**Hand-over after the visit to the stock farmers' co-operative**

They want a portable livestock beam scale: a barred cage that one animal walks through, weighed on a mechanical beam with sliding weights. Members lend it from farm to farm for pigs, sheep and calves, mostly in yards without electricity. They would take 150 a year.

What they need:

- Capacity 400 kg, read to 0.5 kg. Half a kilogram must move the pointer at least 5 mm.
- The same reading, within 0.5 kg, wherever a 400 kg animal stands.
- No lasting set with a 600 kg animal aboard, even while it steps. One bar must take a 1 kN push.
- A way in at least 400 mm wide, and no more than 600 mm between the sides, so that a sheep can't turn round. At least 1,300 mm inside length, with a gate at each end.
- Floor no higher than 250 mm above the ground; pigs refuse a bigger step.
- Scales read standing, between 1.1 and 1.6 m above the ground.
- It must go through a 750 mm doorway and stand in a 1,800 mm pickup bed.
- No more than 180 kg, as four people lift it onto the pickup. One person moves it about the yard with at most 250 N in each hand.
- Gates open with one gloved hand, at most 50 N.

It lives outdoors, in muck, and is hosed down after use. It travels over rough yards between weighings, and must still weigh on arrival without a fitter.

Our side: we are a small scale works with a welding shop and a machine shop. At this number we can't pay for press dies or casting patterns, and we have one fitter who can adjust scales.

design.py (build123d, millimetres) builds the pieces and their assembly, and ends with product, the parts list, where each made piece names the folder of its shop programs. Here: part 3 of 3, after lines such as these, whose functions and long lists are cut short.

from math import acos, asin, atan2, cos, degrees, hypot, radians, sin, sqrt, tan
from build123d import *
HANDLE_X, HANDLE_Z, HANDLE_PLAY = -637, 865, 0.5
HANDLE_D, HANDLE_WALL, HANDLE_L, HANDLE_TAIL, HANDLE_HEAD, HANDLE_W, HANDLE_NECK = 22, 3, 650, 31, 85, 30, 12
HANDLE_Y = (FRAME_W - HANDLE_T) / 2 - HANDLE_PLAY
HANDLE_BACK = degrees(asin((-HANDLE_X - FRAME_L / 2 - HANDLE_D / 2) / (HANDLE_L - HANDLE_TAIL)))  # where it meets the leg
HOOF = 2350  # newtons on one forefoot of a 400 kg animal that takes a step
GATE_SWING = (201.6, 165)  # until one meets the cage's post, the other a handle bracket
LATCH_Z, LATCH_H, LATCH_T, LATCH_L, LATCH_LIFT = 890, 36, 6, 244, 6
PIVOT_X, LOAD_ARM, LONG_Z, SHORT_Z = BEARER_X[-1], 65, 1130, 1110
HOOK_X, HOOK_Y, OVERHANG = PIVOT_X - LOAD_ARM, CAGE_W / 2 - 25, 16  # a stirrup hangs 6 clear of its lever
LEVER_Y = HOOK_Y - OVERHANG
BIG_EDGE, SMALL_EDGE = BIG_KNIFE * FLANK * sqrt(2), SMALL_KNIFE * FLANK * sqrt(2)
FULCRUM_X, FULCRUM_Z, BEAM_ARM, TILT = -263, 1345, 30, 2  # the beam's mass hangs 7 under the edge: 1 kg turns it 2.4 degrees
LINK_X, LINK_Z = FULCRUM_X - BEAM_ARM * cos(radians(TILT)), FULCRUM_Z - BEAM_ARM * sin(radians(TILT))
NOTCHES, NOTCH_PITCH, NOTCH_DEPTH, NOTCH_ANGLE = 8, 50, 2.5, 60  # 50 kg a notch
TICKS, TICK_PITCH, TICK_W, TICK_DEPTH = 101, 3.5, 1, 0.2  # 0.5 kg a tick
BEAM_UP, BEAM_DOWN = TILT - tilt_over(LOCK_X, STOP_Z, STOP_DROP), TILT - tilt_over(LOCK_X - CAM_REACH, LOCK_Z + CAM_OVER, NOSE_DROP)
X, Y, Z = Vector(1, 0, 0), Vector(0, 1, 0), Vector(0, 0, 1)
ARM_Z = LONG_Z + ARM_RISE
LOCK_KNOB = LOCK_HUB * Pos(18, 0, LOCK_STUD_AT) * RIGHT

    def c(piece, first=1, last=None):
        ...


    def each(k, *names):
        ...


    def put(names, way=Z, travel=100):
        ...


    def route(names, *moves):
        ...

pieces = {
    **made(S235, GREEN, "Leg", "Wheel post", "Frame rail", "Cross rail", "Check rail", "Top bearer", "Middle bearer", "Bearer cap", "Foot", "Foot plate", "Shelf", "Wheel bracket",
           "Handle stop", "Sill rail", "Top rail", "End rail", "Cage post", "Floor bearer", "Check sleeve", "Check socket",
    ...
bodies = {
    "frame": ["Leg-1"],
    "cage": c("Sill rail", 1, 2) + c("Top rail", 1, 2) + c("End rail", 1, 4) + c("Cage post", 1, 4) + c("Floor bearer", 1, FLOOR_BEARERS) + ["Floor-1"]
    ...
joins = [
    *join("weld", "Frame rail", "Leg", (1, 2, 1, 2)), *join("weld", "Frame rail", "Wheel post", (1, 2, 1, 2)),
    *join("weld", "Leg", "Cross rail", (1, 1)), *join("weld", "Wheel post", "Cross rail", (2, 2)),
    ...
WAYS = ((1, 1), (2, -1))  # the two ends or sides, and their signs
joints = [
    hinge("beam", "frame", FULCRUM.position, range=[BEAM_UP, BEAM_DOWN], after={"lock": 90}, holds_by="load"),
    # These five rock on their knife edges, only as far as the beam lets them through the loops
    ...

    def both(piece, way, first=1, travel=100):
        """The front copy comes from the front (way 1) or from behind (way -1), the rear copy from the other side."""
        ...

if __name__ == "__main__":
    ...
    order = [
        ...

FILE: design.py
        *both("Cover", 1), *[put(c("Screw M4", 2 * k + 2, 2 * k + 3), -s * Y) for k, s in WAYS],
        {"group": "tip stand", "steps": [
            put("Tip base-1"), put("Tip stand-1"), put("Lock cam-1", -X), put("Lock shaft-1", -Y), put("Cam pin-1", -X),
            put("Lock spring-1", Y), put("Lock washer-1", Y), put("Lock clip-1", -Z, 20),
            *[put(n, Plane(LOCK_KNOB).z_dir) for n in ("Lock stud-1", "Knob-3")], put("Pointer-2", -X), put("Screw M4-3", X)]},
        put("@tip stand", X), put("Stop pin-1", -Y), put(c("Stand bolt", 1, 4), Z, 28),
        *[route(n, -22 * Z, 50 * X, 150 * Y, 200 * Z) for n in c("Stand nut", 1, 4)[::-1]],
    ]

    product = {
        "name": "Livestock beam scale", "yearly": 150, "pieces": pieces, "bodies": bodies, "joins": joins, "joints": joints, "order": order,
        "loops": [{"between": ["link", "long lever"], "at": [LINK_X, -LEVER_Y, ARM_Z - SMALL_EDGE], "axis": list(Y)},
                  {"between": ["coupling", "short lever"], "at": [0, -LEVER_Y, SHORT_Z - SMALL_EDGE], "axis": list(Y)},
                  {"between": ["cage", "short lever"], "at": [-HOOK_X, 0, SHORT_Z], "axis": list(Y)}],
        "stops": [{"joint": "beam", "at": BEAM_UP, "between": ["Main bar-1", "Stop pin-1"]},
                  {"joint": "beam", "at": BEAM_DOWN, "between": ["Main bar-1", "Lock cam-1"]},
                  *[{"joint": "lock", "at": a, "between": ["Lock cam-1", "Tip stand-1"]} for a in (0, 90)],
                  *[{"joint": f"handle {k}", "at": a, "between": each(k, *pair)} for k in (1, 2)
                    for a, pair in ((-HANDLE_BACK, ("Handle", "Leg")), (90, ("Handle head", "Handle stop")))],
                  {"joint": "gate 1", "at": GATE_SWING[0], "between": ["Gate stile-2", "Cage post-4"]},
                  {"joint": "gate 2", "at": GATE_SWING[1], "between": ["Gate stile-4", "Handle bracket-1"]},
                  *[{"joint": f"latch {k}", "at": a, "between": each(k, "Latch", "Keeper")} for k in (1, 2) for a in (0, LATCH_LIFT)]],
        "followers": [{"joint": "main poise.turn", "between": ["Poise tooth-1", "Main bar-1"], "toward": -1}],
        "spec": {"size": [1580, None, 1435], "grams": 159000,
                 "loads": [{"on": "Floor bearer-2", "newtons": HOOF, "way": list(-Z)},
                           *[{"joint": f"handle {k}", "newtons": 270} for k in (1, 2)],
                           *[{"joint": name, "newtons": 150} for name in ("lock", "latch 1", "latch 2")],
                           {"on": "Handle-1", "newtons": 80, "way": list(Y), "at": [HANDLE_X, -HANDLE_Y, HANDLE_Z + HANDLE_TAIL - HANDLE_L]},
                           {"on": "Gate bar-2", "newtons": 1000, "way": list(X)}, {"on": "Cage bar-5", "newtons": 1000, "way": list(-Y)}]},
        "carries": [{"on": ["Floor-1"], "newtons": 3924}],
        "show": [{"move": {"latch 1": LATCH_LIFT}, "seconds": 0.3}, {"move": {"gate 1": 100}, "seconds": 0.9}, {"move": {"gate 1": 0}, "seconds": 0.9},
                 {"move": {"latch 1": 0, "lock": 90}, "seconds": 0.6}, {"move": {"main poise.slide": 4 * NOTCH_PITCH}, "seconds": 1},
                 {"move": {"beam": BEAM_DOWN}, "seconds": 0.4}, {"move": {"main poise.slide": 3 * NOTCH_PITCH}, "seconds": 0.4},
                 {"move": {"beam": BEAM_UP}, "seconds": 0.4}, {"move": {"fine poise": 64 * TICK_PITCH, "beam": TILT}, "seconds": 1.3}],
    }
